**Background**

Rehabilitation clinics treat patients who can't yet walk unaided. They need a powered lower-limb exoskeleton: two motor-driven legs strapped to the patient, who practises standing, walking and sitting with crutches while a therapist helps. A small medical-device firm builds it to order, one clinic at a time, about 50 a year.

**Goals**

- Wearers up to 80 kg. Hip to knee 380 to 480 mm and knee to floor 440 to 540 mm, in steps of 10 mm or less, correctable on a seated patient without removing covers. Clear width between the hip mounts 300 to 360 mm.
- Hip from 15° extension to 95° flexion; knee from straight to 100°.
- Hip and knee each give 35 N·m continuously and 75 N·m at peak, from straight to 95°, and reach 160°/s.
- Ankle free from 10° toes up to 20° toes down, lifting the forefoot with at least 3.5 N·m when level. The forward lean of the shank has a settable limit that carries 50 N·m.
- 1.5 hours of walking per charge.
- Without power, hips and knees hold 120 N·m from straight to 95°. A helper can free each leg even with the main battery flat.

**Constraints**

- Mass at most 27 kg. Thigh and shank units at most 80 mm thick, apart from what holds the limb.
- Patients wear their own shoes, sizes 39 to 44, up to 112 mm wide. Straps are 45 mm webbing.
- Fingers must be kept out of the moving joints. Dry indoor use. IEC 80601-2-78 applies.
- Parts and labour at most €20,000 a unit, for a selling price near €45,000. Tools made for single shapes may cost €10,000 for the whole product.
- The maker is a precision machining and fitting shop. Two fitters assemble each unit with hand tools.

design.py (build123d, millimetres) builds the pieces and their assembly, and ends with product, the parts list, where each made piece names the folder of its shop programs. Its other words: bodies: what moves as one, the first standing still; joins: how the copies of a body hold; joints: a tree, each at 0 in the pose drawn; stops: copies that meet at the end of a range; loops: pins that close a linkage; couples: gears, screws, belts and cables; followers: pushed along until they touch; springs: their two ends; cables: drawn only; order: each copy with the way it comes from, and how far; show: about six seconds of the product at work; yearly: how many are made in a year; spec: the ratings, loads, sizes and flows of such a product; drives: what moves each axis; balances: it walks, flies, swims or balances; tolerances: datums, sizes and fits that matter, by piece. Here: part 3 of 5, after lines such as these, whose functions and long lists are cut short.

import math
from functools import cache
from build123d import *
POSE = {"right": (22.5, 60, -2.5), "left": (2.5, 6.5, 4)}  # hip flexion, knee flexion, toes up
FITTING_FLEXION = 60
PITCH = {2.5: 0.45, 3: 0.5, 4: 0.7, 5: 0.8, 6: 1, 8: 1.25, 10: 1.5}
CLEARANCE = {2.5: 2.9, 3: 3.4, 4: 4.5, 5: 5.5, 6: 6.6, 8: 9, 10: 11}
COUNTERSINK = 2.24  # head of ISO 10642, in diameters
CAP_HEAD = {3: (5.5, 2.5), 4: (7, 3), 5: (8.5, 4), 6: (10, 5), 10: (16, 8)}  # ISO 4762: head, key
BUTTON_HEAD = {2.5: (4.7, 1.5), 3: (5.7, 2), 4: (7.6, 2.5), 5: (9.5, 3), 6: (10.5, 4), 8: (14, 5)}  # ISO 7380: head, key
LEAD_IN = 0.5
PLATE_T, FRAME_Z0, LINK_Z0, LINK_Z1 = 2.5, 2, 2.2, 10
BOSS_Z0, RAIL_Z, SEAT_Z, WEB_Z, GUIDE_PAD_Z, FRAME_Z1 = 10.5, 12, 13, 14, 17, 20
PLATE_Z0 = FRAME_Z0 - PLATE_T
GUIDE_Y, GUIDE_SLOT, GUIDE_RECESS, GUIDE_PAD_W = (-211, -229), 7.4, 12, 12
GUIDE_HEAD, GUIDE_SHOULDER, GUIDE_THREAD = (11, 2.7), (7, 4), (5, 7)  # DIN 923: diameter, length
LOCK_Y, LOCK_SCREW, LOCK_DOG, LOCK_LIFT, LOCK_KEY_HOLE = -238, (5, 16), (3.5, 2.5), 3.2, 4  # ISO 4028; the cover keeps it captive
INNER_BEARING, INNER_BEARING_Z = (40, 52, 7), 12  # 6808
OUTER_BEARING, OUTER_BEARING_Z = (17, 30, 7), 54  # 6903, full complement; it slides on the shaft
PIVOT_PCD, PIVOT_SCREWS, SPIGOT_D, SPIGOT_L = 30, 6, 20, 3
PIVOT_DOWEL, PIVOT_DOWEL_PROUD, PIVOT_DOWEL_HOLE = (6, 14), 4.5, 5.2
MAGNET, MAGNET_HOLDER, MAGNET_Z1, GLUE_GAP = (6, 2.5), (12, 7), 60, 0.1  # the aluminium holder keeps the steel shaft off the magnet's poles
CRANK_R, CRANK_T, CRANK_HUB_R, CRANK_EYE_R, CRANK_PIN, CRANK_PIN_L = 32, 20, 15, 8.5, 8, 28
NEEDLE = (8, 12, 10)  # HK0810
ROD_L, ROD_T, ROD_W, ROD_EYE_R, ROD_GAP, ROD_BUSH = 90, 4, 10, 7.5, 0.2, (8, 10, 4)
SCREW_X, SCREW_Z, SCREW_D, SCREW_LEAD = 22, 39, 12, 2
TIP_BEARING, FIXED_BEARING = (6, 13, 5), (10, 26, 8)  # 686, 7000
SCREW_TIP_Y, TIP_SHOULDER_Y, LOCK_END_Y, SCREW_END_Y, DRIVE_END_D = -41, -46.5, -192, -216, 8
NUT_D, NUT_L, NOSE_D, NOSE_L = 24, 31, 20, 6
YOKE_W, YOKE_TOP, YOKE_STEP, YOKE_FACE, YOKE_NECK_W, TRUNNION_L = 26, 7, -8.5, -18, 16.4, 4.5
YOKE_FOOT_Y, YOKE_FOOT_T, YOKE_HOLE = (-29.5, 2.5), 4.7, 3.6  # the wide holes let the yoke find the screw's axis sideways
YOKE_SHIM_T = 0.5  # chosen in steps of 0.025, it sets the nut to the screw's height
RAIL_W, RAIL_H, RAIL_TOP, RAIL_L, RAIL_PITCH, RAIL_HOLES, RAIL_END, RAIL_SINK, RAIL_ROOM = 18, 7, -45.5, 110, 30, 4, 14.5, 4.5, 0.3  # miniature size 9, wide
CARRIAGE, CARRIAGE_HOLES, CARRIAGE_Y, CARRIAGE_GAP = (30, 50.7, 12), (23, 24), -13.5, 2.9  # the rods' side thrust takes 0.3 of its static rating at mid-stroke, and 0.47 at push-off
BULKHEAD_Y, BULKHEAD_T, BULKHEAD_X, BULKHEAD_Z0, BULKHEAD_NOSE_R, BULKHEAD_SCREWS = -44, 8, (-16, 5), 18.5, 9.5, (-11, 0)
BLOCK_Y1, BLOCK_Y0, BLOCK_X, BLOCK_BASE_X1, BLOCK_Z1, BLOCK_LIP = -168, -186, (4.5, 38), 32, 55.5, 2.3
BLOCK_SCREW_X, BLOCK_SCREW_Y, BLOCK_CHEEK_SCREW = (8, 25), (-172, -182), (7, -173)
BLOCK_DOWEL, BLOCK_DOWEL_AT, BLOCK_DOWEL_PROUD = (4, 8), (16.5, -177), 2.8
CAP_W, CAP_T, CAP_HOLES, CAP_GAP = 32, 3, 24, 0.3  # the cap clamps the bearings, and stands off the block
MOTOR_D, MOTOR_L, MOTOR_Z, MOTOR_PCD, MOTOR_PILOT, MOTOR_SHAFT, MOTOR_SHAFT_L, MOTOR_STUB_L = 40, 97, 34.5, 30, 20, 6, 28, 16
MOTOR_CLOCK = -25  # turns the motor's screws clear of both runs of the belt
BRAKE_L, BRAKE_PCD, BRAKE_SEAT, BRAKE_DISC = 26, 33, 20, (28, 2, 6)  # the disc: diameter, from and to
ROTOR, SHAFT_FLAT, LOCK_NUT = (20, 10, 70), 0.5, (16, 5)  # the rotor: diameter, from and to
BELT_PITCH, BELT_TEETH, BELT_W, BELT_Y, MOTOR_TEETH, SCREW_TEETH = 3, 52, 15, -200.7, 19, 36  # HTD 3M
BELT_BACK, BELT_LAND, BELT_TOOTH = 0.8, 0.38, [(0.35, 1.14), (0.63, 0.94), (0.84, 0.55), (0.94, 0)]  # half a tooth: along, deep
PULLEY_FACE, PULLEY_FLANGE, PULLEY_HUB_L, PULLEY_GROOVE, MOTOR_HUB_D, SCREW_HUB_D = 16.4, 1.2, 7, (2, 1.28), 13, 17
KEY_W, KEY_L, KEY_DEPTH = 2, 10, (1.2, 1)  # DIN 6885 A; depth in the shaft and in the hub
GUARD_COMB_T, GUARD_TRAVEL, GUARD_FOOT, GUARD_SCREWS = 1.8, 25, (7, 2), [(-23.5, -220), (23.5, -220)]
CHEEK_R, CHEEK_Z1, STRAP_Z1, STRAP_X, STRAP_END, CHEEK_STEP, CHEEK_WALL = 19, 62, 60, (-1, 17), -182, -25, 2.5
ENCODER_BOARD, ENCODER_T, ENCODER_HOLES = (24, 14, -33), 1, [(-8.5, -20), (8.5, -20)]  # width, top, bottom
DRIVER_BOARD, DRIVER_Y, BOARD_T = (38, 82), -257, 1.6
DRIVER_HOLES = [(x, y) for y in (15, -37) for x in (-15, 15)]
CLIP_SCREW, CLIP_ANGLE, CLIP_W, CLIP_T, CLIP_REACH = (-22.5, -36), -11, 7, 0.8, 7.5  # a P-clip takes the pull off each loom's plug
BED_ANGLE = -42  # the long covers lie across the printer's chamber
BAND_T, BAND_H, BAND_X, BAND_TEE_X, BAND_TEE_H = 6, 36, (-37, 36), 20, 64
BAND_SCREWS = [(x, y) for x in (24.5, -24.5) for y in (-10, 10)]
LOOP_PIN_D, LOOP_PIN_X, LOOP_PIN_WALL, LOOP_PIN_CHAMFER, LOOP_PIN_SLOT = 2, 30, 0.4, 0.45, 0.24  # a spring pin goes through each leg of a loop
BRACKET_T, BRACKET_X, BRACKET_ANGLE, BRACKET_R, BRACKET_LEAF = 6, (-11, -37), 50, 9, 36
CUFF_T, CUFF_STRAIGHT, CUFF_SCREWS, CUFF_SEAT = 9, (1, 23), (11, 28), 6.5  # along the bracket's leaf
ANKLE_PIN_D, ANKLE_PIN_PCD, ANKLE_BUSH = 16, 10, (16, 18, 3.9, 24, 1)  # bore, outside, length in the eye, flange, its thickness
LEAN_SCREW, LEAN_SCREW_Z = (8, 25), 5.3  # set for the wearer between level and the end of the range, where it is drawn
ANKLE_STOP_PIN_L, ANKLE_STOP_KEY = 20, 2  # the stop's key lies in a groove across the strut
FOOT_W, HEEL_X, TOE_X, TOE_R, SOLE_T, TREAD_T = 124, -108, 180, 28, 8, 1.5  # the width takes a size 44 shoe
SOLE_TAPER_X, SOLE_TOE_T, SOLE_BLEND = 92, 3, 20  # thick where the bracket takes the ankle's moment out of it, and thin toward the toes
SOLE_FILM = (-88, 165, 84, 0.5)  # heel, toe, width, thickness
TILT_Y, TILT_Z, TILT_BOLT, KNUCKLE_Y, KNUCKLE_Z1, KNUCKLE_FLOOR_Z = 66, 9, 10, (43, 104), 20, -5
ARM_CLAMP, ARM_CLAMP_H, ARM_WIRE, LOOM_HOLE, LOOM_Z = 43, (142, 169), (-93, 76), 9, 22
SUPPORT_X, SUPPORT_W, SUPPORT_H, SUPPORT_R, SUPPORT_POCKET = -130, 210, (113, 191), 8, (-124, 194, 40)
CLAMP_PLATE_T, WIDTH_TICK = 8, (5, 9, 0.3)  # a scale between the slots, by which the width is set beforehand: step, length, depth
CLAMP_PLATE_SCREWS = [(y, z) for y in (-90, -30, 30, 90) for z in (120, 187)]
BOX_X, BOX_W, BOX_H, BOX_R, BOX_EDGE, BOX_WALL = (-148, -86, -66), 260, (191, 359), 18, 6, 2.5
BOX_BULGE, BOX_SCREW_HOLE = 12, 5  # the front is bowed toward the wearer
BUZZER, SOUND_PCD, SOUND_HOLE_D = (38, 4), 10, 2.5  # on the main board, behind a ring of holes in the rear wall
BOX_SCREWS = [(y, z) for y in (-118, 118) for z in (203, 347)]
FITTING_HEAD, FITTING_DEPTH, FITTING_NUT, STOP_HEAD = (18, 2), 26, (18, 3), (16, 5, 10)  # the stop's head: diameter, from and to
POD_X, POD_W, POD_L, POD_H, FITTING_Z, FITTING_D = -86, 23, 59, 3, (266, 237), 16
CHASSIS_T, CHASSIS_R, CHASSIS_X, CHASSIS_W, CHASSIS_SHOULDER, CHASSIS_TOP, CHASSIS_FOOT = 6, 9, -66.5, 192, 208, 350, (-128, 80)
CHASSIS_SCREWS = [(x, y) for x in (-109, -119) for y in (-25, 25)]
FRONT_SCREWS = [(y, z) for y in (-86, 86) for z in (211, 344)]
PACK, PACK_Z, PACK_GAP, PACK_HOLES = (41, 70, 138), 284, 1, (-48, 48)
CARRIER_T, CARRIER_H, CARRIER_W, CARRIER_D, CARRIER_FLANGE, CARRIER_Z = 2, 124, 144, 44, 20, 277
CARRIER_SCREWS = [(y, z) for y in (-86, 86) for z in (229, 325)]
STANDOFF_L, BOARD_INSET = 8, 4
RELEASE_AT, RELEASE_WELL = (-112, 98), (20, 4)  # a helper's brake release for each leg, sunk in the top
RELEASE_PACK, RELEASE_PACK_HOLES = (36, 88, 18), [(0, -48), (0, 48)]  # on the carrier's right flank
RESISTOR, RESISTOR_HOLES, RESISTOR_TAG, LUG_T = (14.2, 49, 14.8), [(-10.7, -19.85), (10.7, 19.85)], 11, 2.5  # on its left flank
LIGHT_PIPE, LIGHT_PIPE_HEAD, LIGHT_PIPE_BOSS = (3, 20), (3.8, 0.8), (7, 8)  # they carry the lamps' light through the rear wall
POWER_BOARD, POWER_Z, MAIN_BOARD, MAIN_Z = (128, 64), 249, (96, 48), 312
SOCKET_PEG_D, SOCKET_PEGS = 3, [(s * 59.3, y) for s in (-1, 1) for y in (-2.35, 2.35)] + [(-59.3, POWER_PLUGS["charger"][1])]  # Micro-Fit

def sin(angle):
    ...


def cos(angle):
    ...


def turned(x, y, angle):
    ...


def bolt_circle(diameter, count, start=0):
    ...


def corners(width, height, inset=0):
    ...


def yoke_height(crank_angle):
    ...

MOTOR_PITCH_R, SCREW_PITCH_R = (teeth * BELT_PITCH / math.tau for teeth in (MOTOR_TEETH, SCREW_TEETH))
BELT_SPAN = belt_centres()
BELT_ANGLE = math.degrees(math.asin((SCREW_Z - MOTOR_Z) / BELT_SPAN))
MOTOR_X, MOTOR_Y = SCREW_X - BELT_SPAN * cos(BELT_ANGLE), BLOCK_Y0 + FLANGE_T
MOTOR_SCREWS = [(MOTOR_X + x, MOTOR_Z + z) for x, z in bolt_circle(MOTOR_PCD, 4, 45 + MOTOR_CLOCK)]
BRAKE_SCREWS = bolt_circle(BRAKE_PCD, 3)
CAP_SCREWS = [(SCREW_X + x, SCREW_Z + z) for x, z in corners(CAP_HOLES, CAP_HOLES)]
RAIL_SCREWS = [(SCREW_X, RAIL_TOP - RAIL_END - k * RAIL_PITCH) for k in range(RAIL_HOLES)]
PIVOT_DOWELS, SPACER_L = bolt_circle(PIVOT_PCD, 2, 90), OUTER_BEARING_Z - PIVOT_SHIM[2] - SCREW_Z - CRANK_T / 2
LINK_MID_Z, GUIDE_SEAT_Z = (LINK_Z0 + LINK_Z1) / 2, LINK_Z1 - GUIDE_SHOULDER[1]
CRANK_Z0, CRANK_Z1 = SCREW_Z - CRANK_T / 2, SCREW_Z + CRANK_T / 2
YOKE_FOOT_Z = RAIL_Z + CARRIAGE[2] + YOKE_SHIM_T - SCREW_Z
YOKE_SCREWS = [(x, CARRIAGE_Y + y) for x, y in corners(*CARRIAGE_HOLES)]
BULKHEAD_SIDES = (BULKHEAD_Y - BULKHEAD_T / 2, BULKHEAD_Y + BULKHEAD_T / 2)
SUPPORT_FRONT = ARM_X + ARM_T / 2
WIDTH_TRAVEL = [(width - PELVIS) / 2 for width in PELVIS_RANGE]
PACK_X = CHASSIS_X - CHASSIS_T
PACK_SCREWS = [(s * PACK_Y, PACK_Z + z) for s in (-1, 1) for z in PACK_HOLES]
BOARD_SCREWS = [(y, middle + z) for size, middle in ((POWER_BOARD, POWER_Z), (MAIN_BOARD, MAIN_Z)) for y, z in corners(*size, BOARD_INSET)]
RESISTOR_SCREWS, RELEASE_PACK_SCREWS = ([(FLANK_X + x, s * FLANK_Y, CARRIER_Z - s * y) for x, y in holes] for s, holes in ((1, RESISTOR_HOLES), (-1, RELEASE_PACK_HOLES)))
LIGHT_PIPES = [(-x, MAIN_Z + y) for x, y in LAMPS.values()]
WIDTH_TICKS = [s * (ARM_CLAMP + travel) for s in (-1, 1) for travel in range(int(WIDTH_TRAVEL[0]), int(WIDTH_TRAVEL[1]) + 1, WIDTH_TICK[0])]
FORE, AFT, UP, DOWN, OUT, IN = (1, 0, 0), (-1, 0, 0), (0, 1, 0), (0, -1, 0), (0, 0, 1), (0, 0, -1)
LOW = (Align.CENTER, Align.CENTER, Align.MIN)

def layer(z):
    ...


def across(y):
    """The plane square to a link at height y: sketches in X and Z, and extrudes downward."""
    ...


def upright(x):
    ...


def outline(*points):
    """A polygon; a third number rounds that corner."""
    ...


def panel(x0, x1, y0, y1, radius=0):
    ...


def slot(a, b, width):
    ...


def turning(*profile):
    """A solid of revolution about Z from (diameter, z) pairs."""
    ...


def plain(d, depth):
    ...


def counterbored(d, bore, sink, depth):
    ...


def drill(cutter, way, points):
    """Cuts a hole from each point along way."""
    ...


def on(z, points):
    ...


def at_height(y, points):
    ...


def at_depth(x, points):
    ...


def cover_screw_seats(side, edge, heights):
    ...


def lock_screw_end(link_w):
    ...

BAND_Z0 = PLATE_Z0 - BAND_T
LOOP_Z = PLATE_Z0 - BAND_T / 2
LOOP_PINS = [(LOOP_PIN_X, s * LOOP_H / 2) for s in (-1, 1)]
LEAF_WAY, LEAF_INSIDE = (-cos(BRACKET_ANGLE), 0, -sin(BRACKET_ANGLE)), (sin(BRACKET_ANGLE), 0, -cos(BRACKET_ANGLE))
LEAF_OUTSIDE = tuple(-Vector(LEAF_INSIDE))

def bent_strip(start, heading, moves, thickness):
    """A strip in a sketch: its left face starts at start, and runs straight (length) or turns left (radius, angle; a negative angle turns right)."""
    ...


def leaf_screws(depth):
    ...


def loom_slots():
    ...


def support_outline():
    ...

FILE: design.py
def make_clamp_plate():
    play = (CLEARANCE[8] - 8) / 2
    with BuildPart() as plate:
        with BuildSketch(upright(SUPPORT_FRONT)):
            add(support_outline())
            for s in (-1, 1):
                for z in ARM_CLAMP_H:
                    add(slot((s * (ARM_CLAMP + WIDTH_TRAVEL[0] + play), z), (s * (ARM_CLAMP + WIDTH_TRAVEL[1] - play), z), CLEARANCE[8]), mode=Mode.SUBTRACT)
        extrude(amount=CLAMP_PLATE_T)
        _, length, depth = WIDTH_TICK
        with BuildSketch(upright(SUPPORT_FRONT + CLAMP_PLATE_T)):
            with Locations(*[(y, sum(ARM_CLAMP_H) / 2) for y in WIDTH_TICKS]):
                Rectangle(depth, length)
        extrude(amount=-depth, mode=Mode.SUBTRACT)
        drill(plain(CLEARANCE[4], CLAMP_PLATE_T), AFT, at_depth(SUPPORT_FRONT + CLAMP_PLATE_T, CLAMP_PLATE_SCREWS))
    return plate.part


# ================================================================ back box
def box_outline(inset=0):
    return panel(-BOX_W / 2 + inset, BOX_W / 2 - inset, BOX_H[0] + inset, BOX_H[1] - inset, BOX_R - inset)


def pod_outline(play=0):
    middle, half = sum(FITTING_Z) / 2, (POD_L - POD_W) / 2
    return slot((POD_X, middle - half), (POD_X, middle + half), POD_W + 2 * play)


def box_floor_openings():
    with BuildSketch() as openings:
        add(panel(CHASSIS_FOOT[0] - 1, CHASSIS_X + 1, -CHASSIS_FOOT[1] / 2 - 1, CHASSIS_FOOT[1] / 2 + 1, 1))
        add(loom_slots())
    return openings.sketch


def make_box_shell():
    rear, seam, _ = BOX_X
    with BuildPart() as shell:
        with BuildSketch(upright(rear)):
            add(box_outline())
        extrude(amount=seam - rear)
        fillet(shell.faces().sort_by(Axis.X)[0].edges(), BOX_EDGE)
        with BuildPart(mode=Mode.SUBTRACT) as room:
            with BuildSketch(upright(rear + BOX_WALL)):
                add(box_outline(BOX_WALL))
            extrude(amount=seam - rear)
            fillet(room.faces().sort_by(Axis.X)[0].edges(), BOX_EDGE - BOX_WALL)
        with BuildSketch(upright(seam)):  # corner posts
            for y, z in BOX_SCREWS:
                add(slot((y, z), (y + math.copysign(2.5, y), z + math.copysign(2.5, z - sum(BOX_H) / 2)), 11))
        extrude(amount=rear + BOX_EDGE - seam)
        for s in (-1, 1):
            with BuildPart() as pod:
                with BuildSketch(Plane.XZ.offset(s * (BOX_W / 2 - BOX_WALL))):
                    add(pod_outline())
                extrude(amount=s * (BOX_WALL + POD_H))
                fillet(pod.faces().sort_by(Axis.Y)[0 if s > 0 else -1].edges(), 1.2)
            drill(plain(FITTING_D + 0.2, BOX_WALL + POD_H), (0, s, 0), [(POD_X, -s * (BOX_W / 2 + POD_H), z) for z in FITTING_Z])
        with BuildSketch(layer(BOX_H[0])):
            add(box_floor_openings())
        extrude(amount=BOX_WALL, mode=Mode.SUBTRACT)
        (well, sink), wells = RELEASE_WELL, [(RELEASE_AT[0], s * RELEASE_AT[1]) for s in (-1, 1)]
        with BuildSketch(layer(BOX_H[1] - sink - BOX_WALL)):
            with Locations(*wells):
                Circle(well / 2 + BOX_WALL)
        extrude(amount=sink + BOX_WALL / 2)
        drill(plain(well, sink), IN, on(BOX_H[1], wells))
        drill(plain(FITTING_D + 0.2, sink + BOX_WALL), IN, on(BOX_H[1], wells))
        with BuildSketch(upright(rear + BOX_WALL)):
            with Locations(*LIGHT_PIPES):
                Circle(LIGHT_PIPE_BOSS[0] / 2)
        extrude(amount=LIGHT_PIPE_BOSS[1] - BOX_WALL)
        drill(plain(LIGHT_PIPE[0] + GLUE_GAP, LIGHT_PIPE_BOSS[1]), FORE, at_depth(rear, LIGHT_PIPES))
        drill(plain(5, 9), AFT, at_depth(seam, BOX_SCREWS))
        drill(plain(SOUND_HOLE_D, BOX_WALL), FORE, [(rear, y - BUZZER[0], MAIN_Z + BUZZER[1] + z) for y, z in [(0, 0), *bolt_circle(SOUND_PCD, 6)]])
    return shell.part


def behind_bow(section, start, inset):
    """A section drawn forward from x = start, up to the bowed front."""
    radius = ((BOX_W / 2) ** 2 + BOX_BULGE**2) / (2 * BOX_BULGE)
    with BuildPart() as prism:
        with BuildSketch(upright(start)):
            add(section)
        extrude(amount=BOX_X[2] + 2 * BOX_BULGE - start)
        with Locations((BOX_X[2] + BOX_BULGE - radius, 0, 0)):
            Cylinder(radius - inset, 2 * BOX_H[1], rotation=(0, 0, 180), align=LOW, mode=Mode.INTERSECT)
    return prism.part


def make_box_front():
    _, seam, front = BOX_X
    crown = front + BOX_BULGE
    with BuildPart() as tray:
        add(behind_bow(box_outline(), seam, 0))
        fillet(tray.faces().sort_by(Axis.X)[-1].edges(), 1.5)
        add(behind_bow(box_outline(BOX_WALL), seam, BOX_WALL), mode=Mode.SUBTRACT)
        for start, radius, points in ((seam, 6, BOX_SCREWS), (CHASSIS_X, 5, FRONT_SCREWS)):
            with BuildSketch(mode=Mode.PRIVATE) as bosses:
                with Locations(*points):
                    Circle(radius)
            add(behind_bow(bosses.sketch, start, BOX_WALL / 2))
        with BuildSketch(Plane.XZ):
            add(pod_outline(0.3))
        extrude(amount=BOX_W, both=True, mode=Mode.SUBTRACT)
        with BuildSketch(layer(BOX_H[0])):
            add(box_floor_openings())
        extrude(amount=BOX_WALL, mode=Mode.SUBTRACT)
        drill(plain(8, crown - seam - 10), AFT, at_depth(crown, BOX_SCREWS))
        drill(plain(BOX_SCREW_HOLE, crown - seam), AFT, at_depth(crown, BOX_SCREWS))
        drill(plain(4, 4.8), FORE, at_depth(CHASSIS_X, FRONT_SCREWS))
    return tray.part


def make_chassis():
    (heel, width), t, z0 = CHASSIS_FOOT, CHASSIS_T, SUPPORT_H[1]
    with BuildPart() as chassis:
        with BuildSketch(Plane.XZ.offset(-width / 2)):
            add(bent_strip((heel, z0 + t), 0, [PACK_X - CHASSIS_R - heel, (CHASSIS_R, 90), 10], t))
        extrude(amount=width)
        with BuildSketch(upright(PACK_X)):
            add(panel(-CHASSIS_W / 2, CHASSIS_W / 2, CHASSIS_SHOULDER, CHASSIS_TOP, 4))
        extrude(amount=t)
        drill(plain(CLEARANCE[5], t), IN, on(z0 + t, CHASSIS_SCREWS))
        drill(plain(CLEARANCE[3], t), FORE, at_depth(PACK_X, FRONT_SCREWS))
        drill(plain(4, t), FORE, at_depth(PACK_X, CARRIER_SCREWS))
        drill(plain(CLEARANCE[4], t), FORE, at_depth(PACK_X, PACK_SCREWS))
    return chassis.part


def make_board_carrier():
    t, leg = CARRIER_T, CARRIER_D - 3 * CARRIER_T
    flange = CARRIER_FLANGE - t
    with BuildPart() as carrier:
        with BuildSketch(layer(CARRIER_Z - CARRIER_H / 2)):
            add(bent_strip((PACK_X, CARRIER_W / 2 + t + CARRIER_FLANGE), 270, [flange, (t, -90), leg, (t, 90), CARRIER_W - 2 * t, (t, 90), leg, (t, -90), flange], t))
        extrude(amount=CARRIER_H)
        drill(plain(CLEARANCE[4], t), AFT, at_depth(PACK_X, CARRIER_SCREWS))
        drill(plain(4.2, t), AFT, at_depth(PACK_X - CARRIER_D, BOARD_SCREWS))
        drill(plain(3, t), DOWN, RESISTOR_SCREWS)
        drill(plain(3, t), UP, RELEASE_PACK_SCREWS)
    return carrier.part


# ================================================================ circuit boards
def board(x0, x1, y0, y1, thickness, holes, hole_d):
    with BuildPart() as laminate:
        with BuildSketch():
            add(panel(x0, x1, y0, y1, 2))
            with Locations(*holes):
                Circle(hole_d / 2, mode=Mode.SUBTRACT)
        extrude(amount=thickness)
    return laminate.part

def centred_board(size, holes):
    return board(-size[0] / 2, size[0] / 2, -size[1] / 2, size[1] / 2, BOARD_T, holes, 3.2)


def make_encoder_board():
    width, top, bottom = ENCODER_BOARD
    return board(-width / 2, width / 2, bottom, top, ENCODER_T, ENCODER_HOLES, 2.7)


def make_driver_board():
    return centred_board(DRIVER_BOARD, DRIVER_HOLES)


def make_power_board():
    with BuildPart() as laminate:
        add(centred_board(POWER_BOARD, corners(*POWER_BOARD, BOARD_INSET)))
        drill(plain(SOCKET_PEG_D, BOARD_T), IN, on(BOARD_T, SOCKET_PEGS))
    return laminate.part


def make_main_board():
    return centred_board(MAIN_BOARD, corners(*MAIN_BOARD, BOARD_INSET))


# ================================================================ bought parts
def ring(bore, outside, z0, z1):
    return turning((bore, z0), (outside, z0), (outside, z1), (bore, z1))


@cache
def make_screw(standard, d, length):
    """Socket screws: ISO 4762 cap, ISO 7380 button, ISO 10642 countersunk and ISO 4026 set screws."""
    tip = min(0.12 * d, 0.6)
    shank = [(0, -length), (d - 2 * tip, -length), (d, tip - length)]
    if standard == "ISO4762":
        (head, key), top = CAP_HEAD[d], d
        crown = [(d, 0), (head, 0), (head, 0.9 * d), (head - 0.2 * d, top)]
    elif standard == "ISO7380":
        (head, key), top = BUTTON_HEAD[d], 0.55 * d
        crown = [(d, 0), (head, 0), (head, 0.15 * top), (0.9 * head, 0.4 * top), (0.7 * head, 0.75 * top), (0.48 * head, top)]
    elif standard == "ISO10642":
        key, top = BUTTON_HEAD[d][1], 0
        crown = [(d, (1 - COUNTERSINK) * d / 2), (COUNTERSINK * d, 0)]
    else:
        key, top, crown = d / 2, 0, [(d, 0)]
    with BuildPart() as screw:
        add(turning(*shank, *crown, (0, top)))
        with BuildSketch(layer(top)):
            RegularPolygon(key / 2, 6, major_radius=False)
        extrude(amount=-0.4 * d, mode=Mode.SUBTRACT)
    return screw.part


def make_guide_screw():
    """DIN 923: the head bears on z = 0."""
    (head, high), (shoulder, step), (d, length) = GUIDE_HEAD, GUIDE_SHOULDER, GUIDE_THREAD
    with BuildPart() as screw:
        add(turning((0, -step - length), (d - 1, -step - length), (d, LEAD_IN - step - length), (d, -step), (shoulder, -step), (shoulder, 0), (head, 0), (head, high - LEAD_IN), (head - 1, high), (0, high)))
        with Locations((0, 0, high)):
            Box(head, 1.2, high, mode=Mode.SUBTRACT)
    return screw.part


def make_length_clamp_screw():
    """ISO 4028: its socket end lies on z = 0, and its shoulder presses the link against the channel's rear wall."""
    (d, length), (dog, reach) = LOCK_SCREW, LOCK_DOG
    with BuildPart() as screw:
        add(turning((0, -length), (dog - 0.6, -length), (dog, 0.3 - length), (dog, reach - length), (d, reach - length), (d, 0), (0, 0)))
        with BuildSketch():
            RegularPolygon(d / 4, 6, major_radius=False)
        extrude(amount=-0.6 * d, mode=Mode.SUBTRACT)
    return screw.part


def make_inner_ring(bore, outside, width):
    return ring(bore, bore + 0.32 * (outside - bore), 0, width)


def make_outer_ring(bore, outside, width):
    shield, land = bore + 0.32 * (outside - bore) + 0.1, outside - 0.32 * (outside - bore)
    return turning((land, 0), (outside, 0), (outside, width), (land, width), (land, width - 0.3), (shield, width - 0.3), (shield, 0.3), (land, 0.3))


def make_raceway_rings(bore, outside, width):
    floor, land, middle, half = bore + 0.2 * (outside - bore), outside - 0.32 * (outside - bore), width / 2, width / 5
    with BuildPart() as inner:
        add(make_inner_ring(bore, outside, width))
        add(ring(floor, outside, middle - half - 0.02, middle + half + 0.02), mode=Mode.SUBTRACT)
    with BuildPart() as outer:
        add(make_outer_ring(bore, outside, width))
        add(ring(floor + 0.04, land, middle - half, middle + half))
    return inner.part, outer.part


def make_needle_bearing():
    return ring(NEEDLE[0] + 0.04, NEEDLE[1], -NEEDLE[2] / 2, NEEDLE[2] / 2)


def make_rod_bush():
    return ring(*ROD_BUSH[:2], -ROD_BUSH[2] / 2, ROD_BUSH[2] / 2)


def make_ankle_bush():
    bore, outside, length, flange, thick = ANKLE_BUSH
    return turning((bore, -length), (outside, -length), (outside, 0), (flange, 0), (flange, thick), (bore, thick))


def make_loom_clip(d):
    """A P-clip about its screw; the loom runs along y."""
    with BuildPart() as clip:
        with BuildSketch(across(CLIP_W / 2)):
            add(panel(-CLIP_REACH, CLIP_W / 2, 0, 2 * CLIP_T))
            with Locations((-CLIP_REACH, d / 2 + CLIP_T)):
                Circle(d / 2 + CLIP_T)
                Circle(d / 2, mode=Mode.SUBTRACT)
        extrude(amount=CLIP_W)
        Hole(CLEARANCE[3] / 2)
    return clip.part


def make_dowel(d, length):
    return turning((0, 0), (0.8 * d, 0), (d, 0.1 * d), (d, length - 0.1 * d), (0.8 * d, length), (0, length))


def make_spring_pin(length):
    with BuildPart() as pin:
        with Locations((0, 0, -length / 2)):
            Cylinder(LOOP_PIN_D / 2, length)
            chamfer(pin.edges().filter_by(GeomType.CIRCLE), LOOP_PIN_CHAMFER, 0.5 * LOOP_PIN_WALL)
            Cylinder(LOOP_PIN_D / 2 - LOOP_PIN_WALL, length, mode=Mode.SUBTRACT)
        with Locations((0, -LOOP_PIN_D / 2, -length / 2)):
            Box(LOOP_PIN_SLOT, LOOP_PIN_D, length, mode=Mode.SUBTRACT)
    return pin.part


def make_pulley_key():
    with BuildPart() as key:
        with BuildSketch():
            SlotOverall(KEY_L, KEY_W)
        extrude(amount=KEY_W)
    return key.part


def make_magnet():
    return turning((0, 0), (MAGNET[0], 0), MAGNET, (0, MAGNET[1]))


def make_insert(d, length):
    return ring(d, d + 1, -length, 0)


def make_standoff():
    return ring(3, 4.2, 0, STANDOFF_L)


def make_nut(d, flats, thickness):
    with BuildPart() as nut:
        with BuildSketch():
            RegularPolygon(flats / 2, 6, major_radius=False)
            Circle(d / 2, mode=Mode.SUBTRACT)
        extrude(amount=thickness)
    return nut.part


def set_screw_flat(d, z0, z1):
    with BuildSketch(layer(z0)) as flat:
        add(panel(d / 2 - SHAFT_FLAT, d, -d, d))
    extrude(flat.sketch, amount=z1 - z0, mode=Mode.SUBTRACT)


def keyway(d, z):
    """Closed, and opposite the set screw's flat."""
    with BuildSketch(Plane((KEY_DEPTH[0] - d / 2, 0, z), x_dir=OUT, z_dir=AFT)) as way:
        SlotOverall(KEY_L, KEY_W)
    extrude(way.sketch, amount=KEY_W, mode=Mode.SUBTRACT)


def make_ball_screw():
    """Its maker machines the ends to order. Along z, which runs down the link from the joint's axis."""
    tip, journal, shoulder = TIP_BEARING[0], FIXED_BEARING[0], -BLOCK_Y1 + BLOCK_LIP
    with BuildPart() as screw:
        add(turning((0, -SCREW_TIP_Y), (tip - 1, -SCREW_TIP_Y), (tip, LEAD_IN - SCREW_TIP_Y), (tip, -TIP_SHOULDER_Y), (tip + 2, -TIP_SHOULDER_Y), (tip + 2, 1 - TIP_SHOULDER_Y),
                    (SCREW_D, 2 - TIP_SHOULDER_Y), (SCREW_D, shoulder), (journal, shoulder), (journal, -LOCK_END_Y), (DRIVE_END_D, -LOCK_END_Y), (DRIVE_END_D, -SCREW_END_Y), (0, -SCREW_END_Y)))
        set_screw_flat(DRIVE_END_D, -SCREW_END_Y - PULLEY_HUB_L, -SCREW_END_Y)
        keyway(DRIVE_END_D, -BELT_Y)
    return screw.part


def make_ball_nut():
    bore = SCREW_D + 0.2
    return turning((bore, -NOSE_L), (NOSE_D - 1, -NOSE_L), (NOSE_D, LEAD_IN - NOSE_L), (NOSE_D, 0), (NUT_D - 1, 0), (NUT_D, LEAD_IN), (NUT_D, NUT_L - 1), (NUT_D - 2, NUT_L), (bore, NUT_L))


def make_rail():
    with BuildPart() as rail:
        with BuildSketch():
            add(panel(-RAIL_W / 2, RAIL_W / 2, RAIL_TOP - RAIL_L, RAIL_TOP))
        extrude(amount=RAIL_H)
        with BuildSketch(across(RAIL_TOP)):  # raceways
            with Locations(*[(s * RAIL_W / 2, RAIL_H - 2) for s in (-1, 1)]):
                Rectangle(1.6, 1.8)
        extrude(amount=RAIL_L, mode=Mode.SUBTRACT)
        drill(counterbored(3, 6, RAIL_SINK, RAIL_H), IN, [(0, y, RAIL_H) for _, y in RAIL_SCREWS])
    return rail.part


def make_carriage():
    width, length, height = CARRIAGE
    with BuildPart() as carriage:
        with BuildSketch(across(length / 2)):
            add(panel(-width / 2, width / 2, CARRIAGE_GAP, height))
            add(panel(-RAIL_W / 2 - 0.04, RAIL_W / 2 + 0.04, 0, RAIL_H + 0.2), mode=Mode.SUBTRACT)
            for s in (-1, 1):  # the rows of balls
                with Locations((s * RAIL_W / 2, RAIL_H - 2)):
                    Rectangle(1.52, 1.72)
        extrude(amount=length)
        drill(plain(3, 3.5), IN, on(height, corners(*CARRIAGE_HOLES)))
    return carriage.part


def make_motor_stator():
    """The front face lies on z = 0, the case below it."""
    bore, (core, front, rear) = MOTOR_SHAFT + 0.06, ROTOR
    with BuildPart() as case:
        add(turning((bore, 2), (MOTOR_PILOT, 2), (MOTOR_PILOT, 0), (MOTOR_D - 3, 0), (MOTOR_D, -1.5), (MOTOR_D, 1 - MOTOR_L), (MOTOR_D - 2, -MOTOR_L), (bore, -MOTOR_L),
                    (bore, -rear - 0.1), (core + 1, -rear - 0.1), (core + 1, 0.1 - front), (bore, 0.1 - front)))
        drill(plain(3, 6), IN, on(0, bolt_circle(MOTOR_PCD, 4, 45)))
        drill(plain(3, 7), OUT, on(-MOTOR_L, BRAKE_SCREWS))
    return case.part


def make_motor_rotor():
    (core, front, rear), d, stub = ROTOR, MOTOR_SHAFT, -MOTOR_L - MOTOR_STUB_L
    with BuildPart() as rotor:
        add(turning((0, stub), (d, stub), (d, -rear), (core, -rear), (core, -front), (d, -front), (d, MOTOR_SHAFT_L), (0, MOTOR_SHAFT_L)))
        set_screw_flat(d, 3, 3 + PULLEY_HUB_L)
        keyway(d, MOTOR_Y - BELT_Y)
        set_screw_flat(d, stub, -MOTOR_L - 1)
    return rotor.part


def make_brake_body():
    """Its mounting face lies on z = 0, the coil below it."""
    disc, near_face, far_face = BRAKE_DISC
    bore = MOTOR_SHAFT + 4
    with BuildPart() as body:
        add(turning((bore, 0), (MOTOR_D, 0), (MOTOR_D, 1 - BRAKE_L), (MOTOR_D - 2, -BRAKE_L), (bore, -BRAKE_L), (bore, -far_face - 0.1), (disc + 1, -far_face - 0.1), (disc + 1, 0.1 - near_face), (bore, 0.1 - near_face)))
        drill(counterbored(3, 5.8, BRAKE_L - BRAKE_SEAT, BRAKE_L), OUT, on(-BRAKE_L, BRAKE_SCREWS))
    return body.part


def make_brake_disc():
    disc, near_face, far_face = BRAKE_DISC
    with BuildPart() as lining:
        with BuildSketch(layer(-far_face)):
            Circle(MOTOR_SHAFT / 2)
            add(panel(MOTOR_SHAFT / 2 - SHAFT_FLAT, disc, -disc, disc), mode=Mode.SUBTRACT)
        hub = extrude(amount=far_face - near_face, mode=Mode.PRIVATE)
        add(turning((0, -far_face), (disc, -far_face), (disc, -near_face), (0, -near_face)))
        add(hub, mode=Mode.SUBTRACT)
    return lining.part


def make_pulley(teeth, bore, hub, screw, flanged):
    """HTD 3M. The hub's end lies on z = 0, and the set screw along x."""
    tip, rim = teeth * BELT_PITCH / math.tau - BELT_LAND, PULLEY_FLANGE * flanged
    width, depth = PULLEY_GROOVE
    with BuildPart() as pulley:
        with BuildSketch(layer(PULLEY_HUB_L + rim)):
            Circle(tip)
            with PolarLocations(tip, teeth):
                add(outline((0.5, width / 2 + 0.15), (-depth, width / 2 - 0.1, 0.75), (-depth, 0.1 - width / 2, 0.75), (0.5, -width / 2 - 0.15)), mode=Mode.SUBTRACT)
        extrude(amount=PULLEY_FACE)
        Cylinder(hub / 2, PULLEY_HUB_L, align=LOW)
        if flanged:
            with Locations((0, 0, PULLEY_HUB_L), (0, 0, PULLEY_HUB_L + rim + PULLEY_FACE)):
                Cylinder(tip + 1.7, rim, align=LOW)
        Hole(bore / 2)
        with BuildSketch():
            add(panel(-bore / 2 - KEY_DEPTH[1], 0, -KEY_W / 2, KEY_W / 2))
        extrude(amount=PULLEY_HUB_L + PULLEY_FACE + 2 * rim, mode=Mode.SUBTRACT)
        drill(plain(screw, hub / 2), AFT, [(hub / 2, 0, PULLEY_HUB_L / 2)])
    return pulley.part


def belt_point(s, lift):
    """The point s along the belt from the far side of the motor's pulley, and lift outside its pitch line."""
    r1, r2, length = MOTOR_PITCH_R, SCREW_PITCH_R, BELT_PITCH * BELT_TEETH
    s = (s + length / 2) % length - length / 2
    side, s, slope = math.copysign(1, s), abs(s), math.asin((r2 - r1) / BELT_SPAN)
    wrap, run = r1 * (math.pi / 2 - slope), BELT_SPAN * math.cos(slope)
    if s > wrap + run:
        angle = (length / 2 - s) / r2
        return BELT_SPAN + (r2 + lift) * math.cos(angle), side * (r2 + lift) * math.sin(angle)
    angle, straight = min(s, wrap) / r1, max(s - wrap, 0)
    return -(r1 + lift) * math.cos(angle) + straight * math.cos(slope), side * ((r1 + lift) * math.sin(angle) + straight * math.sin(slope))


def make_belt():
    tooth = [(-u, depth) for u, depth in BELT_TOOTH[::-1]] + BELT_TOOTH
    land = [(BELT_PITCH / 2, 0)]
    slope = math.degrees(math.asin((SCREW_PITCH_R - MOTOR_PITCH_R) / BELT_SPAN))
    (x0, y0), (x1, y1) = (turned(0, r + BELT_BACK, slope) for r in (MOTOR_PITCH_R, SCREW_PITCH_R))
    with BuildPart() as belt:
        with BuildSketch(layer(-BELT_W / 2)):
            Circle(MOTOR_PITCH_R + BELT_BACK)
            with Locations((BELT_SPAN, 0)):
                Circle(SCREW_PITCH_R + BELT_BACK)
            add(outline((x0, y0), (BELT_SPAN + x1, y1), (BELT_SPAN + x1, -y1), (x0, -y0)))
            add(outline(*[belt_point(k * BELT_PITCH + u, 0.01 - BELT_LAND - depth) for k in range(BELT_TEETH) for u, depth in tooth + land]), mode=Mode.SUBTRACT)
        extrude(amount=BELT_W)
    return belt.part


def make_battery_pack():
    with BuildPart() as pack:
        Box(*PACK)
        fillet(pack.edges().filter_by(Axis.Z), 6)
        drill(plain(4, 7), AFT, [(PACK[0] / 2, 0, z) for z in PACK_HOLES])
    return pack.part


def lugged_case(size, holes):
    """It stands on z = 0, with a lug at each hole."""
    with BuildPart() as case:
        Box(*size, align=LOW)
        fillet(case.faces().sort_by(Axis.Z)[-1].edges().filter_by(Axis.Y), 3)
        with BuildSketch():
            for x, y in holes:
                add(slot((x, y), (0, y / 2 if x == 0 else y), 6.8))
        extrude(amount=LUG_T)
        drill(plain(CLEARANCE[3], LUG_T), OUT, on(0, holes))
    return case.part


def make_release_battery():
    return lugged_case(RELEASE_PACK, RELEASE_PACK_HOLES)


def make_braking_resistor():
    _, length, height = RESISTOR
    with BuildPart() as resistor:
        add(lugged_case(RESISTOR, RESISTOR_HOLES))
        with Locations((0, 0, height / 2)):
            Cylinder(1.2, length + 2 * RESISTOR_TAG, rotation=(90, 0, 0))
    return resistor.part


def make_light_pipe():
    (d, length), (head, high) = LIGHT_PIPE, LIGHT_PIPE_HEAD
    return turning((0, -length), (d - 0.6, -length), (d, 0.3 - length), (d, 0), (head, 0), (head, high / 2), (head / 2, high), (0, high))


def make_push_button():
    """16 mm panel button; the panel's face is z = 0."""
    (head, high), d = FITTING_HEAD, FITTING_D
    return turning((0, high - 0.3), (head - 6, high - 0.3), (head - 6, high - 1.2), (head - 5, high - 1.2), (head - 5, high), (head - 2, high), (head, high - 1), (head, 0), (d, 0),
                   (d, -FITTING_DEPTH / 2), (d - 1.5, -FITTING_DEPTH / 2), (d - 1.5, -FITTING_DEPTH), (0, -FITTING_DEPTH))


def make_stop_button():
    """The same body, with a head that stands out far enough to be struck with the palm."""
    head, z0, z1 = STOP_HEAD
    with BuildPart() as button:
        add(make_push_button())
        add(turning((0, 0), (head - 6, 0), (head - 6, z0), (head, z0), (head, z1 - 2), (head - 2, z1 - 0.8), (head / 2, z1), (0, z1)))
    return button.part


def make_charging_socket():
    """GX16, three pins."""
    (head, high), d, depth = FITTING_HEAD, FITTING_D, FITTING_DEPTH / 2
    with BuildPart() as socket:
        add(turning((0, 3 - depth), (head - 5, 3 - depth), (head - 5, high), (head, high), (head, 0), (d, 0), (d, -depth), (0, -depth)))
        with BuildSketch(layer(-depth - 4)):
            with PolarLocations(3.3, 3):
                Circle(1.1)
        extrude(amount=depth + 2)
    return socket.part


def make_sole_film():
    heel, toe, width, thickness = SOLE_FILM
    with BuildPart() as film:
        with BuildSketch():
            add(slot((heel + width / 2, 0), (toe - width / 2, 0), width))
        extrude(amount=SOLE_T, both=True)
        with BuildSketch(Plane.XZ):  # it follows the plate's taper
            under = [(heel - 1, 0), (SOLE_TAPER_X, 0), (TOE_X, SOLE_TOE_T - SOLE_T)]
            add(outline(*under, *[(x, z + thickness) for x, z in under[::-1]]))
        extrude(amount=width, both=True, mode=Mode.INTERSECT)
    return film.part


# ================================================================ assembly
# Alloy steel. Those in the legs are set with medium thread lock, but for the clamps and settings that fit the frame to its wearer.
SCREWS = {
    "Pivot screw with thread lock": ("ISO10642", 5, 16), "Hip pivot screw with thread lock": ("ISO10642", 5, 20), "Rail screw": ("ISO4762", 3, 10), "Yoke screw": ("ISO7380", 3, 8),
    "Bulkhead screw": ("ISO4762", 4, 16), "Block screw": ("ISO4762", 4, 12), "Sunk block screw": ("ISO10642", 4, 10), "Motor screw": ("ISO7380", 3, 8), "Brake screw": ("ISO4762", 3, 25),
    "Cap screw": ("ISO7380", 3, 8), "Motor pulley screw with thread lock": ("ISO4026", 3, 4), "Screw pulley screw with thread lock": ("ISO4026", 4, 5), "Cheek screw": ("ISO10642", 4, 12),
    "Cheek end screw": ("ISO10642", 5, 10), "Encoder screw": ("ISO7380", 2.5, 6), "Clip screw": ("ISO7380", 3, 6), "Board screw": ("ISO7380", 3, 6), "Guard screw": ("ISO7380", 3, 8), "Flank screw with thread lock": ("ISO7380", 3, 5),
    "Plate screw": ("ISO10642", 3, 8), "Cover screw": ("ISO7380", 3, 8), "Knee stop screw": ("ISO4762", 4, 12), "Band screw": ("ISO10642", 4, 16),
    "Bracket screw": ("ISO7380", 4, 22), "Cuff screw": ("ISO10642", 4, 12), "Pack screw": ("ISO7380", 4, 12), "Sole screw": ("ISO10642", 4, 14), "Ankle cheek screw": ("ISO10642", 5, 16),
    "Ankle stop screw": ("ISO7380", 3, 16), "Ankle stop pin with nylon patch": ("ISO4026", 5, ANKLE_STOP_PIN_L), "Lean screw with nylon patch": ("ISO4026", *LEAN_SCREW),
    "Tilt clamp bolt": ("ISO4762", TILT_BOLT, 45), "Tongue screw": ("ISO4762", 6, 16), "Panel screw": ("ISO4762", 3, 30), "Width clamp screw": ("ISO7380", 8, 20), "Front screw": ("ISO7380", 3, 10),
    "Clamp plate screw": ("ISO7380", 4, 16), "Chassis screw with thread lock": ("ISO4762", 5, 16), "Carrier screw with thread lock": ("ISO7380", 4, 6), "Box screw": ("ISO4762", 4, 16),
}
PLACES, BODIES = {}, {"pelvis": []}
GROUPS, JOINS, JOINTS, STOPS, LOOPS, COUPLES, FOLLOWERS, SPRINGS, DRIVES, CABLES = ([] for _ in range(10))


def facing(point, z_way, x_way=None):
    return Plane(point, x_dir=x_way, z_dir=z_way).location


def shaft_line(x, y, z, angle=0, way=DOWN):
    """The place of a part on a shaft that runs along the link, its x turned by angle from forward to outboard."""
    return facing((x, y, z), way, (cos(angle), 0, sin(angle)))


class Mount:
    """A frame on one body, in which copies are placed. On the left it mirrors what is drawn for the right."""

    def __init__(self, body, place, side="right"):
        self.body, self.place, self.side = body, place, side

    def handed(self, place, flip):
        """flip: the axis along which the piece is symmetric, or was mirrored."""
        if self.side == "right":
            return self.place * place
        plane = Plane(place)
        origin, x, z = (Vector(v.X, v.Y, -v.Z) for v in (plane.origin, plane.x_dir, plane.z_dir))
        return self.place * facing(origin, -z if flip == "z" else z, -x if flip == "x" else x)

    def then(self, body, place=Location()):
        return Mount(f"{self.side} {body}" if body else self.body, self.handed(place, "z"), self.side)

    def point(self, *point):
        return list(self.handed(Pos(*point), "z").position)

    def way(self, way):
        return list(Vector(self.point(*way)) - self.place.position)

    def axis(self, way):
        return [v if self.side == "right" else -v for v in self.way(way)]

    def put(self, name, *places, flip="y"):
        names = []
        for place in places or [Location()]:
            PLACES.setdefault(name, []).append(self.handed(place, flip))
            names.append(f"{name}-{len(PLACES[name])}")
        BODIES.setdefault(self.body, []).extend(names)
        return names

    def own(self, name, *places):
        """The piece that is made for this side."""
        return self.put(f"{name} {self.side}", *places, flip="z")

    def step(self, copies, way, travel=80):
        return {"put": copies, "from": self.way(way), "travel": travel}

    def path(self, copies, *moves):
        return {"put": copies, "path": [self.way(move) for move in moves]}

    def screws(self, name, way, points, travel=None):
        """The step in which screws are driven along way."""
        back = tuple(-Vector(way))
        return self.step(self.put(name, *[facing(point, back) for point in points]), back, travel or SCREWS[name][2] + 12)

    def inserts(self, size, into, way, points):
        back = tuple(-Vector(way))
        names = self.put(f"Insert M{size}", *[facing(point, back) for point in points])
        join(names, into, "press")  # knurled, and melted in with a hot punch
        return self.step(names, back, 12)

    def joint(self, name, kind, moves, at, axis, span=None, **more):
        direction = self.axis(axis) if kind == "hinge" else self.way(axis)
        JOINTS.append({"name": f"{self.side} {name}", "type": kind, "on": self.body, "moves": moves.body, "at": self.point(*at), "axis": direction, **({"range": list(span)} if span else {}), **more})
        return JOINTS[-1]["name"]

    def through(self, *points):
        return [[self.body, self.point(*point[:3]), *[self.way(way) for way in point[3:]]] for point in points]


def join(copies, other, how):
    JOINS.extend([copy, other[0], how] for copy in copies)


def group(first, *steps):
    """What is built aside on its first piece."""
    name = f"{first[0].lower()} unit {len(GROUPS) + 1}"
    GROUPS.append({"group": name, "steps": [{"put": first}, *steps]})
    return [f"@{name}"]


def stops(joint, span, *pairs):
    STOPS.extend({"joint": joint, "at": at, "between": pair} for at, pair in zip(span, pairs))


def bearing(name, shaft_mount, seat_mount, place, shaft=None, housing=None):
    """shaft, housing: what its rings are pressed into; without them a ring is a sliding fit."""
    rings = shaft_mount.put(f"{name} inner ring", place), seat_mount.put(f"{name} outer ring", place)
    for copy, seat_in in zip(rings, (shaft, housing)):
        if seat_in:
            join(copy, seat_in, "press")
    return rings[0] + rings[1]


def drive(link, parent, frame, joint, angle, sweep, pivot_screw, disc_z):
    """Motor, brake, belt, ball screw, rods and crank of one joint. angle: the crank's in the link's frame; sweep: its ends."""
    name = joint.split()[-1]
    height, (pin_x, pin_y) = yoke_height(angle), turned(CRANK_R, 0, angle)
    motor_turn, screw_turn = BELT_ANGLE + 180 - 6 * 360 / MOTOR_TEETH, BELT_ANGLE + 8 * 360 / SCREW_TEETH
    fixed = link.then(parent)
    pivot = fixed.then(None, Rot(0, 0, angle))
    slider = link.then(f"{name} yoke", Pos(SCREW_X, height, SCREW_Z))
    rods = slider.then(f"{name} rods", Rot(0, 0, math.degrees(math.atan2(pin_y - height, pin_x - SCREW_X))))
    spindle, rotor = link.then(f"{name} screw"), link.then(f"{name} rotor")

    shaft, spacer = pivot.put("Pivot shaft"), pivot.put("Pivot spacer", Pos(0, 0, CRANK_Z1))
    dowels, end_shim = pivot.put("Pivot dowel", *[Pos(*point, LINK_Z1 - PIVOT_DOWEL_PROUD) for point in PIVOT_DOWELS]), pivot.put("Pivot shim", Pos(0, 0, CRANK_Z1 + SPACER_L))
    holder, magnet = pivot.put("Magnet holder", Pos(0, 0, MAGNET_Z1 - MAGNET_HOLDER[1])), pivot.put("Magnet", Pos(0, 0, MAGNET_Z1 - MAGNET[1]))
    crank, needle = pivot.put("Crank", Pos(0, 0, CRANK_Z0)), pivot.put("Needle bearing", *[Pos(CRANK_R, 0, SCREW_Z + s * NEEDLE[2] / 2) for s in (-1, 1)])
    rail, carriage = link.put("Rail", Pos(SCREW_X, 0, RAIL_Z), flip="x"), slider.put("Carriage", Pos(0, CARRIAGE_Y, RAIL_Z - SCREW_Z), flip="x")
    shim = slider.put("Yoke shim", Pos(0, 0, YOKE_FOOT_Z - YOKE_SHIM_T), flip="x")
    yoke, nut = slider.put("Yoke", flip="x"), slider.put("Ball nut", shaft_line(0, YOKE_FACE, 0))
    screw = spindle.put("Ball screw", shaft_line(SCREW_X, 0, SCREW_Z, screw_turn))
    bulkhead, block, cheek = link.put("Bulkhead", Pos(0, BULKHEAD_Y, 0)), link.own("Screw block"), link.own("Cheek")
    motor = link.put("Motor stator", shaft_line(MOTOR_X, MOTOR_Y, MOTOR_Z, MOTOR_CLOCK)) + rotor.put("Motor rotor", shaft_line(MOTOR_X, MOTOR_Y, MOTOR_Z, motor_turn))
    small_y, large_y = BELT_Y + PULLEY_FACE / 2 + PULLEY_FLANGE + PULLEY_HUB_L, BELT_Y - PULLEY_FACE / 2 - PULLEY_HUB_L
    small = rotor.then(None, shaft_line(MOTOR_X, small_y, MOTOR_Z, motor_turn))
    large = spindle.then(None, shaft_line(SCREW_X, large_y, SCREW_Z, screw_turn, UP))
    pulleys = small.put("Motor pulley") + large.put("Screw pulley")
    belt = link.put("Belt", shaft_line(MOTOR_X, BELT_Y, MOTOR_Z, BELT_ANGLE))
    keys = [hub.step(hub.put("Pulley key", facing((KEY_DEPTH[0] - d / 2, 0, PULLEY_HUB_L + rim + PULLEY_FACE / 2), AFT, OUT)), AFT, 6)
            for hub, d, rim in ((small, MOTOR_SHAFT, PULLEY_FLANGE), (large, DRIVE_END_D, 0))]
    sides = [Pos(0, 0, s * (CRANK_T / 2 + ROD_GAP + ROD_T / 2)) for s in (-1, 1)]
    plates, bushes = rods.put("Rod", *sides, flip="z"), rods.put("Rod bush", *sides)
    pin = rods.put("Crank pin", Pos(ROD_L, 0, -CRANK_PIN_L / 2))
    dowel = link.put("Block dowel", Pos(*BLOCK_DOWEL_AT, SEAT_Z - BLOCK_DOWEL_PROUD))
    buffers = link.put("Buffer", shaft_line(SCREW_X, BULKHEAD_SIDES[0], SCREW_Z), shaft_line(SCREW_X, BLOCK_Y1, SCREW_Z, -90, UP))
    for copies, other, how in ((holder, shaft, "glue"), (magnet, holder, "glue"), (needle, crank, "press"), (plates, pin, "press"), (bushes[:1], plates[:1], "press"), (bushes[1:], plates[1:], "press"),
                               (dowel, block, "press"), (dowels, shaft, "press"), (buffers[:1], bulkhead, "glue"), (buffers[1:], block, "glue")):
        join(copies, other, how)

    # Rods, crank and yoke are pressed together on the bench, and go in as one.
    linkage = group(plates[:1], link.step(bushes[:1], OUT, 10), link.step(pin, OUT, 10),
                    link.step(group(crank, link.step(needle[:1], IN, 15), link.step(needle[1:], OUT, 15)), OUT, 30), link.step(yoke, OUT, 30),
                    link.step(group(plates[1:], link.step(bushes[1:], OUT, 10)), OUT, 20))
    rear = MOTOR_Y + MOTOR_L
    brake = link.put("Brake body", shaft_line(MOTOR_X, rear, MOTOR_Z, MOTOR_CLOCK)) + rotor.put("Brake disc", shaft_line(MOTOR_X, rear, MOTOR_Z, motor_turn))
    brake_screws = [(MOTOR_X + x, MOTOR_Z + z) for point in BRAKE_SCREWS for x, z in [turned(*point, MOTOR_CLOCK)]]
    motor_steps = [link.step(dowel, IN, 10), link.step(motor, UP, 40), link.screws("Motor screw", UP, at_height(BLOCK_Y0, MOTOR_SCREWS[::2])),
                   link.step(brake, UP, 30), link.screws("Brake screw", DOWN, at_height(rear + BRAKE_SEAT, brake_screws))]
    heights = sorted(yoke_height(end) - height for end in sweep)
    rail_screws = [link.screws("Rail screw", IN, on(RAIL_Z + RAIL_H - RAIL_SINK, points)) | {"aside": {carriage[0]: link.way((0, end, 0))}}
                   for points, end in zip((RAIL_SCREWS[:2], RAIL_SCREWS[2:]), heights)]
    # The belt is hooked over the flanged pulley first. With the motor slid in, both go on together, the belt along the teeth of the large pulley, which has no flange.
    belted = group(pulleys[:1], link.path(belt, (-BELT_SPAN * cos(BELT_ANGLE), 0, -BELT_SPAN * sin(BELT_ANGLE)), (0, -30, 0)))
    steps = [
        link.step(bearing("Inner bearing", fixed, link, Pos(0, 0, INNER_BEARING_Z), shaft, frame), OUT, 20),
        link.step(group(shaft, link.step(dowels, IN, 15), link.step(holder, OUT, 10), link.step(magnet, OUT, 10)), OUT, 25),
        link.step(rail + carriage, OUT, 20), *rail_screws,
        link.step(shim, OUT, 20), link.step(linkage, OUT, 60),
        slider.screws("Yoke screw", IN, on(YOKE_FOOT_Z + YOKE_FOOT_T, YOKE_SCREWS)),  # tightened with the yoke on a gauge that stands in the screw block's place
        link.path(group(bulkhead, link.step(bearing("Tip bearing", spindle, link, shaft_line(SCREW_X, TIP_SHOULDER_Y, SCREW_Z, 0, UP), housing=bulkhead), UP, 15)), (-60, 0, 0)),
        link.screws("Bulkhead screw", OUT, [(x, BULKHEAD_Y, FRAME_Z0 + 9) for x in BULKHEAD_SCREWS]),
        link.step(screw + nut, DOWN, 330),  # the nut's nose is screwed into the yoke with thread lock
        link.path(group(block, *motor_steps), (0, 0, 4.5), (0, -50, 0), (0, 0, 60)),
        link.screws("Sunk block screw", OUT, [(BLOCK_SCREW_X[0], y, LINK_Z1) for y in BLOCK_SCREW_Y]),
        link.screws("Block screw", OUT, [(BLOCK_SCREW_X[1], y, FRAME_Z0 + 6) for y in BLOCK_SCREW_Y]),
        *[link.step(bearing("Thrust bearing", spindle, link, shaft_line(SCREW_X, BLOCK_Y0 - CAP_GAP + k * FIXED_BEARING[2], SCREW_Z)), DOWN, 190) for k in (2, 1)],
        link.step(link.put("Bearing cap", shaft_line(SCREW_X, BLOCK_Y0 - CAP_GAP, SCREW_Z)), DOWN, 190),
        link.screws("Cap screw", UP, at_height(BLOCK_Y0 - CAP_GAP - CAP_T, CAP_SCREWS)),
        link.step(spindle.put("Bearing nut with thread lock", shaft_line(SCREW_X, BLOCK_Y0 - CAP_GAP, SCREW_Z)), DOWN, 190),
        *keys, link.step(pulleys[1:], DOWN, 190), large.screws("Screw pulley screw with thread lock", AFT, [(SCREW_HUB_D / 2, 0, PULLEY_HUB_L / 2)]),
        link.step(belted, DOWN, 190), small.screws("Motor pulley screw with thread lock", AFT, [(MOTOR_HUB_D / 2, 0, PULLEY_HUB_L / 2)]),
        link.screws("Motor screw", UP, at_height(BLOCK_Y0, MOTOR_SCREWS[1::2])),  # all four are tightened now, with the belt drawn taut
        link.path(link.own("Belt guard"), (0, -GUARD_TRAVEL, 0), (0, 0, 60)), link.screws("Guard screw", IN, on(WEB_Z + GUARD_FOOT[1], GUARD_SCREWS)),
        link.step(buffers[:1], AFT), link.step(buffers[1:], OUT, 40), link.step(spacer, OUT, 20), link.step(end_shim, OUT, 20),
        link.step(group(cheek, link.step(bearing("Outer bearing", fixed, link, Pos(0, 0, OUTER_BEARING_Z), housing=cheek), IN, 15)), OUT, 20),
        link.screws("Cheek screw", IN, [(x, BULKHEAD_Y, STRAP_Z1) for x in BULKHEAD_SCREWS]),
        link.screws("Cheek end screw", IN, [(*BLOCK_CHEEK_SCREW, STRAP_Z1)]),
        link.step(link.put("Encoder board", facing((0, 0, CHEEK_Z1 + ENCODER_T), IN, AFT), flip="x"), OUT, 20),
        link.screws("Encoder screw", IN, on(CHEEK_Z1 + ENCODER_T, ENCODER_HOLES)),
        link.step(link.put("Driver board", Pos(0, DRIVER_Y, FRAME_Z1), flip="x"), OUT, 60),
        link.screws("Board screw", IN, [(x, DRIVER_Y + y, FRAME_Z1 + BOARD_T) for x, y in DRIVER_HOLES]),
        link.step(link.put(f"{name.capitalize()} loom clip", Pos(*CLIP_SCREW, FRAME_Z1) * Rot(0, 0, CLIP_ANGLE)), AFT, 30),
        link.screws("Clip screw", IN, on(FRAME_Z1 + 2 * CLIP_T, [CLIP_SCREW])),
    ]

    stroke = link.joint(f"{name} stroke", "slide", slider, (SCREW_X, height, SCREW_Z), UP, (heights[0] - 0.1, heights[1] + 0.1))
    slider.joint(f"{name} rods", "hinge", rods, (0, 0, 0), OUT)
    turning_screw = link.joint(f"{name} screw", "hinge", spindle, (SCREW_X, BLOCK_Y0, SCREW_Z), UP)
    turning_rotor = link.joint(f"{name} rotor", "hinge", rotor, (MOTOR_X, MOTOR_Y, MOTOR_Z), UP)
    LOOPS.append({"between": [rods.body, fixed.body], "at": pivot.point(CRANK_R, 0, SCREW_Z), "axis": link.axis(OUT)})
    # The motor drives the screw, and the screw the yoke; the couples count from the joint's end
    COUPLES.append({"follows": turning_screw, "drive": stroke, "ratio": (-360 if link.side == "right" else 360) / SCREW_LEAD, "between": screw + nut, "unit": True})
    COUPLES.append({"follows": turning_rotor, "drive": turning_screw, "between": pulleys, "belt": belt[0]})
    # 190 : 1 at mid-stroke, where the motor could give 70 and 140 N m and the driver limits it to these ratings.
    # They hold from 6 to 100 degrees of flexion. Upright there are 41 and 84 N m, fully bent 39 and 79, and 28 and 57 with the hip right back.
    # The brake holds 135 N m with the joint straight, and 175 at a right angle.
    DRIVES.append({"joint": joint, "by": motor, "rated": 47, "peak": 90, "speed": 180, "brake": True})
    return steps, pivot.screws(pivot_screw, OUT, on(disc_z, bolt_circle(PIVOT_PCD, PIVOT_SCREWS)))

def strap_loop(mount, holder, pin, pin_z):
    """A loop in the edge of its holder, with a spring pin through each leg."""
    loop, pins = mount.put("Strap loop"), mount.put(pin, *[facing((x, y, pin_z), IN, UP) for x, y in LOOP_PINS], flip="x")
    join(pins, holder, "press")
    return [mount.step(loop, FORE, 30), mount.step(pins, IN, 15)]


def cuff(mount, leaf, shell):
    # The webbing strap from loop to keeper and the cuff's padding are sewn goods, and are left out
    band, bracket, cup = mount.put("Cuff band"), mount.put(leaf), mount.put(shell)
    loop = strap_loop(mount.then(None, Pos(0, 0, LOOP_Z)), band, "Loop pin", -BAND_T / 2)
    return [
        mount.step(group(band, *loop), IN, 20), mount.screws("Band screw", OUT, on(BAND_Z0, BAND_SCREWS[:2])),
        mount.step(group(bracket, mount.step(cup, LEAF_INSIDE, 30), mount.screws("Cuff screw", LEAF_OUTSIDE, leaf_screws(CUFF_SEAT))), IN, 20),
        mount.screws("Bracket screw", OUT, on(BAND_Z0 - BRACKET_T, BAND_SCREWS[2:])),
    ]


def raised(side):
    """The frame is set to the wearer's measures beforehand, and its lengths are corrected with the wearer seated in it, the leg off the floor."""
    return {f"{side} hip": FITTING_FLEXION - POSE[side][0]}


def close_link(link, kind, slider, sliding, copy, span, plate_screws, link_w, cover):
    """Fits the sliding link in its channel with its guide screws and its clamp screw, and closes the channel with the inner plate."""
    guides = link.put("Guide screw with thread lock", *[facing((0, y, GUIDE_SEAT_Z), IN) for y in GUIDE_Y])
    lock, end, lift = link.then(f"{kind.lower()} length clamp"), (lock_screw_end(link_w), LOCK_Y, LINK_MID_Z), (0, 360 * LOCK_LIFT / PITCH[LOCK_SCREW[0]])
    clamp = lock.put("Length clamp screw", facing(end, FORE))
    undo = link.joint(f"{kind.lower()} length clamp", "screw", lock, end, FORE, lift, pitch=PITCH[LOCK_SCREW[0]])
    stops(undo, lift, clamp + copy, clamp + cover)
    slide = link.joint(f"{kind.lower()} length", "slide", slider, (0, GUIDE_Y[0], LINK_Z1), DOWN, span, holds_by=clamp + copy, after=raised(link.side) | {undo: lift[1]})
    stops(slide, span, guides[1:] + copy, guides[:1] + copy)
    return [
        link.step(sliding, IN, 40), link.step(guides, IN, 25), link.step(clamp, FORE, 30),
        link.step(link.put(f"{kind} plate", flip="x"), IN, 20), link.screws("Plate screw", OUT, on(PLATE_Z0, plate_screws)),
    ]


def covers(link, kind, edge, cover_screws):
    """They go on last, when the looms are plugged in."""
    return [
        link.step(link.own(f"{kind} shell"), AFT), link.screws("Cover screw", FORE, cover_screw_seats(-1, edge, cover_screws), 30),
        link.path(link.own(f"{kind} cover", Rot(0, 0, -BED_ANGLE)), (12, 0, 12), (0, 0, 70)), link.screws("Cover screw", AFT, cover_screw_seats(1, edge, cover_screws), 30),
    ]
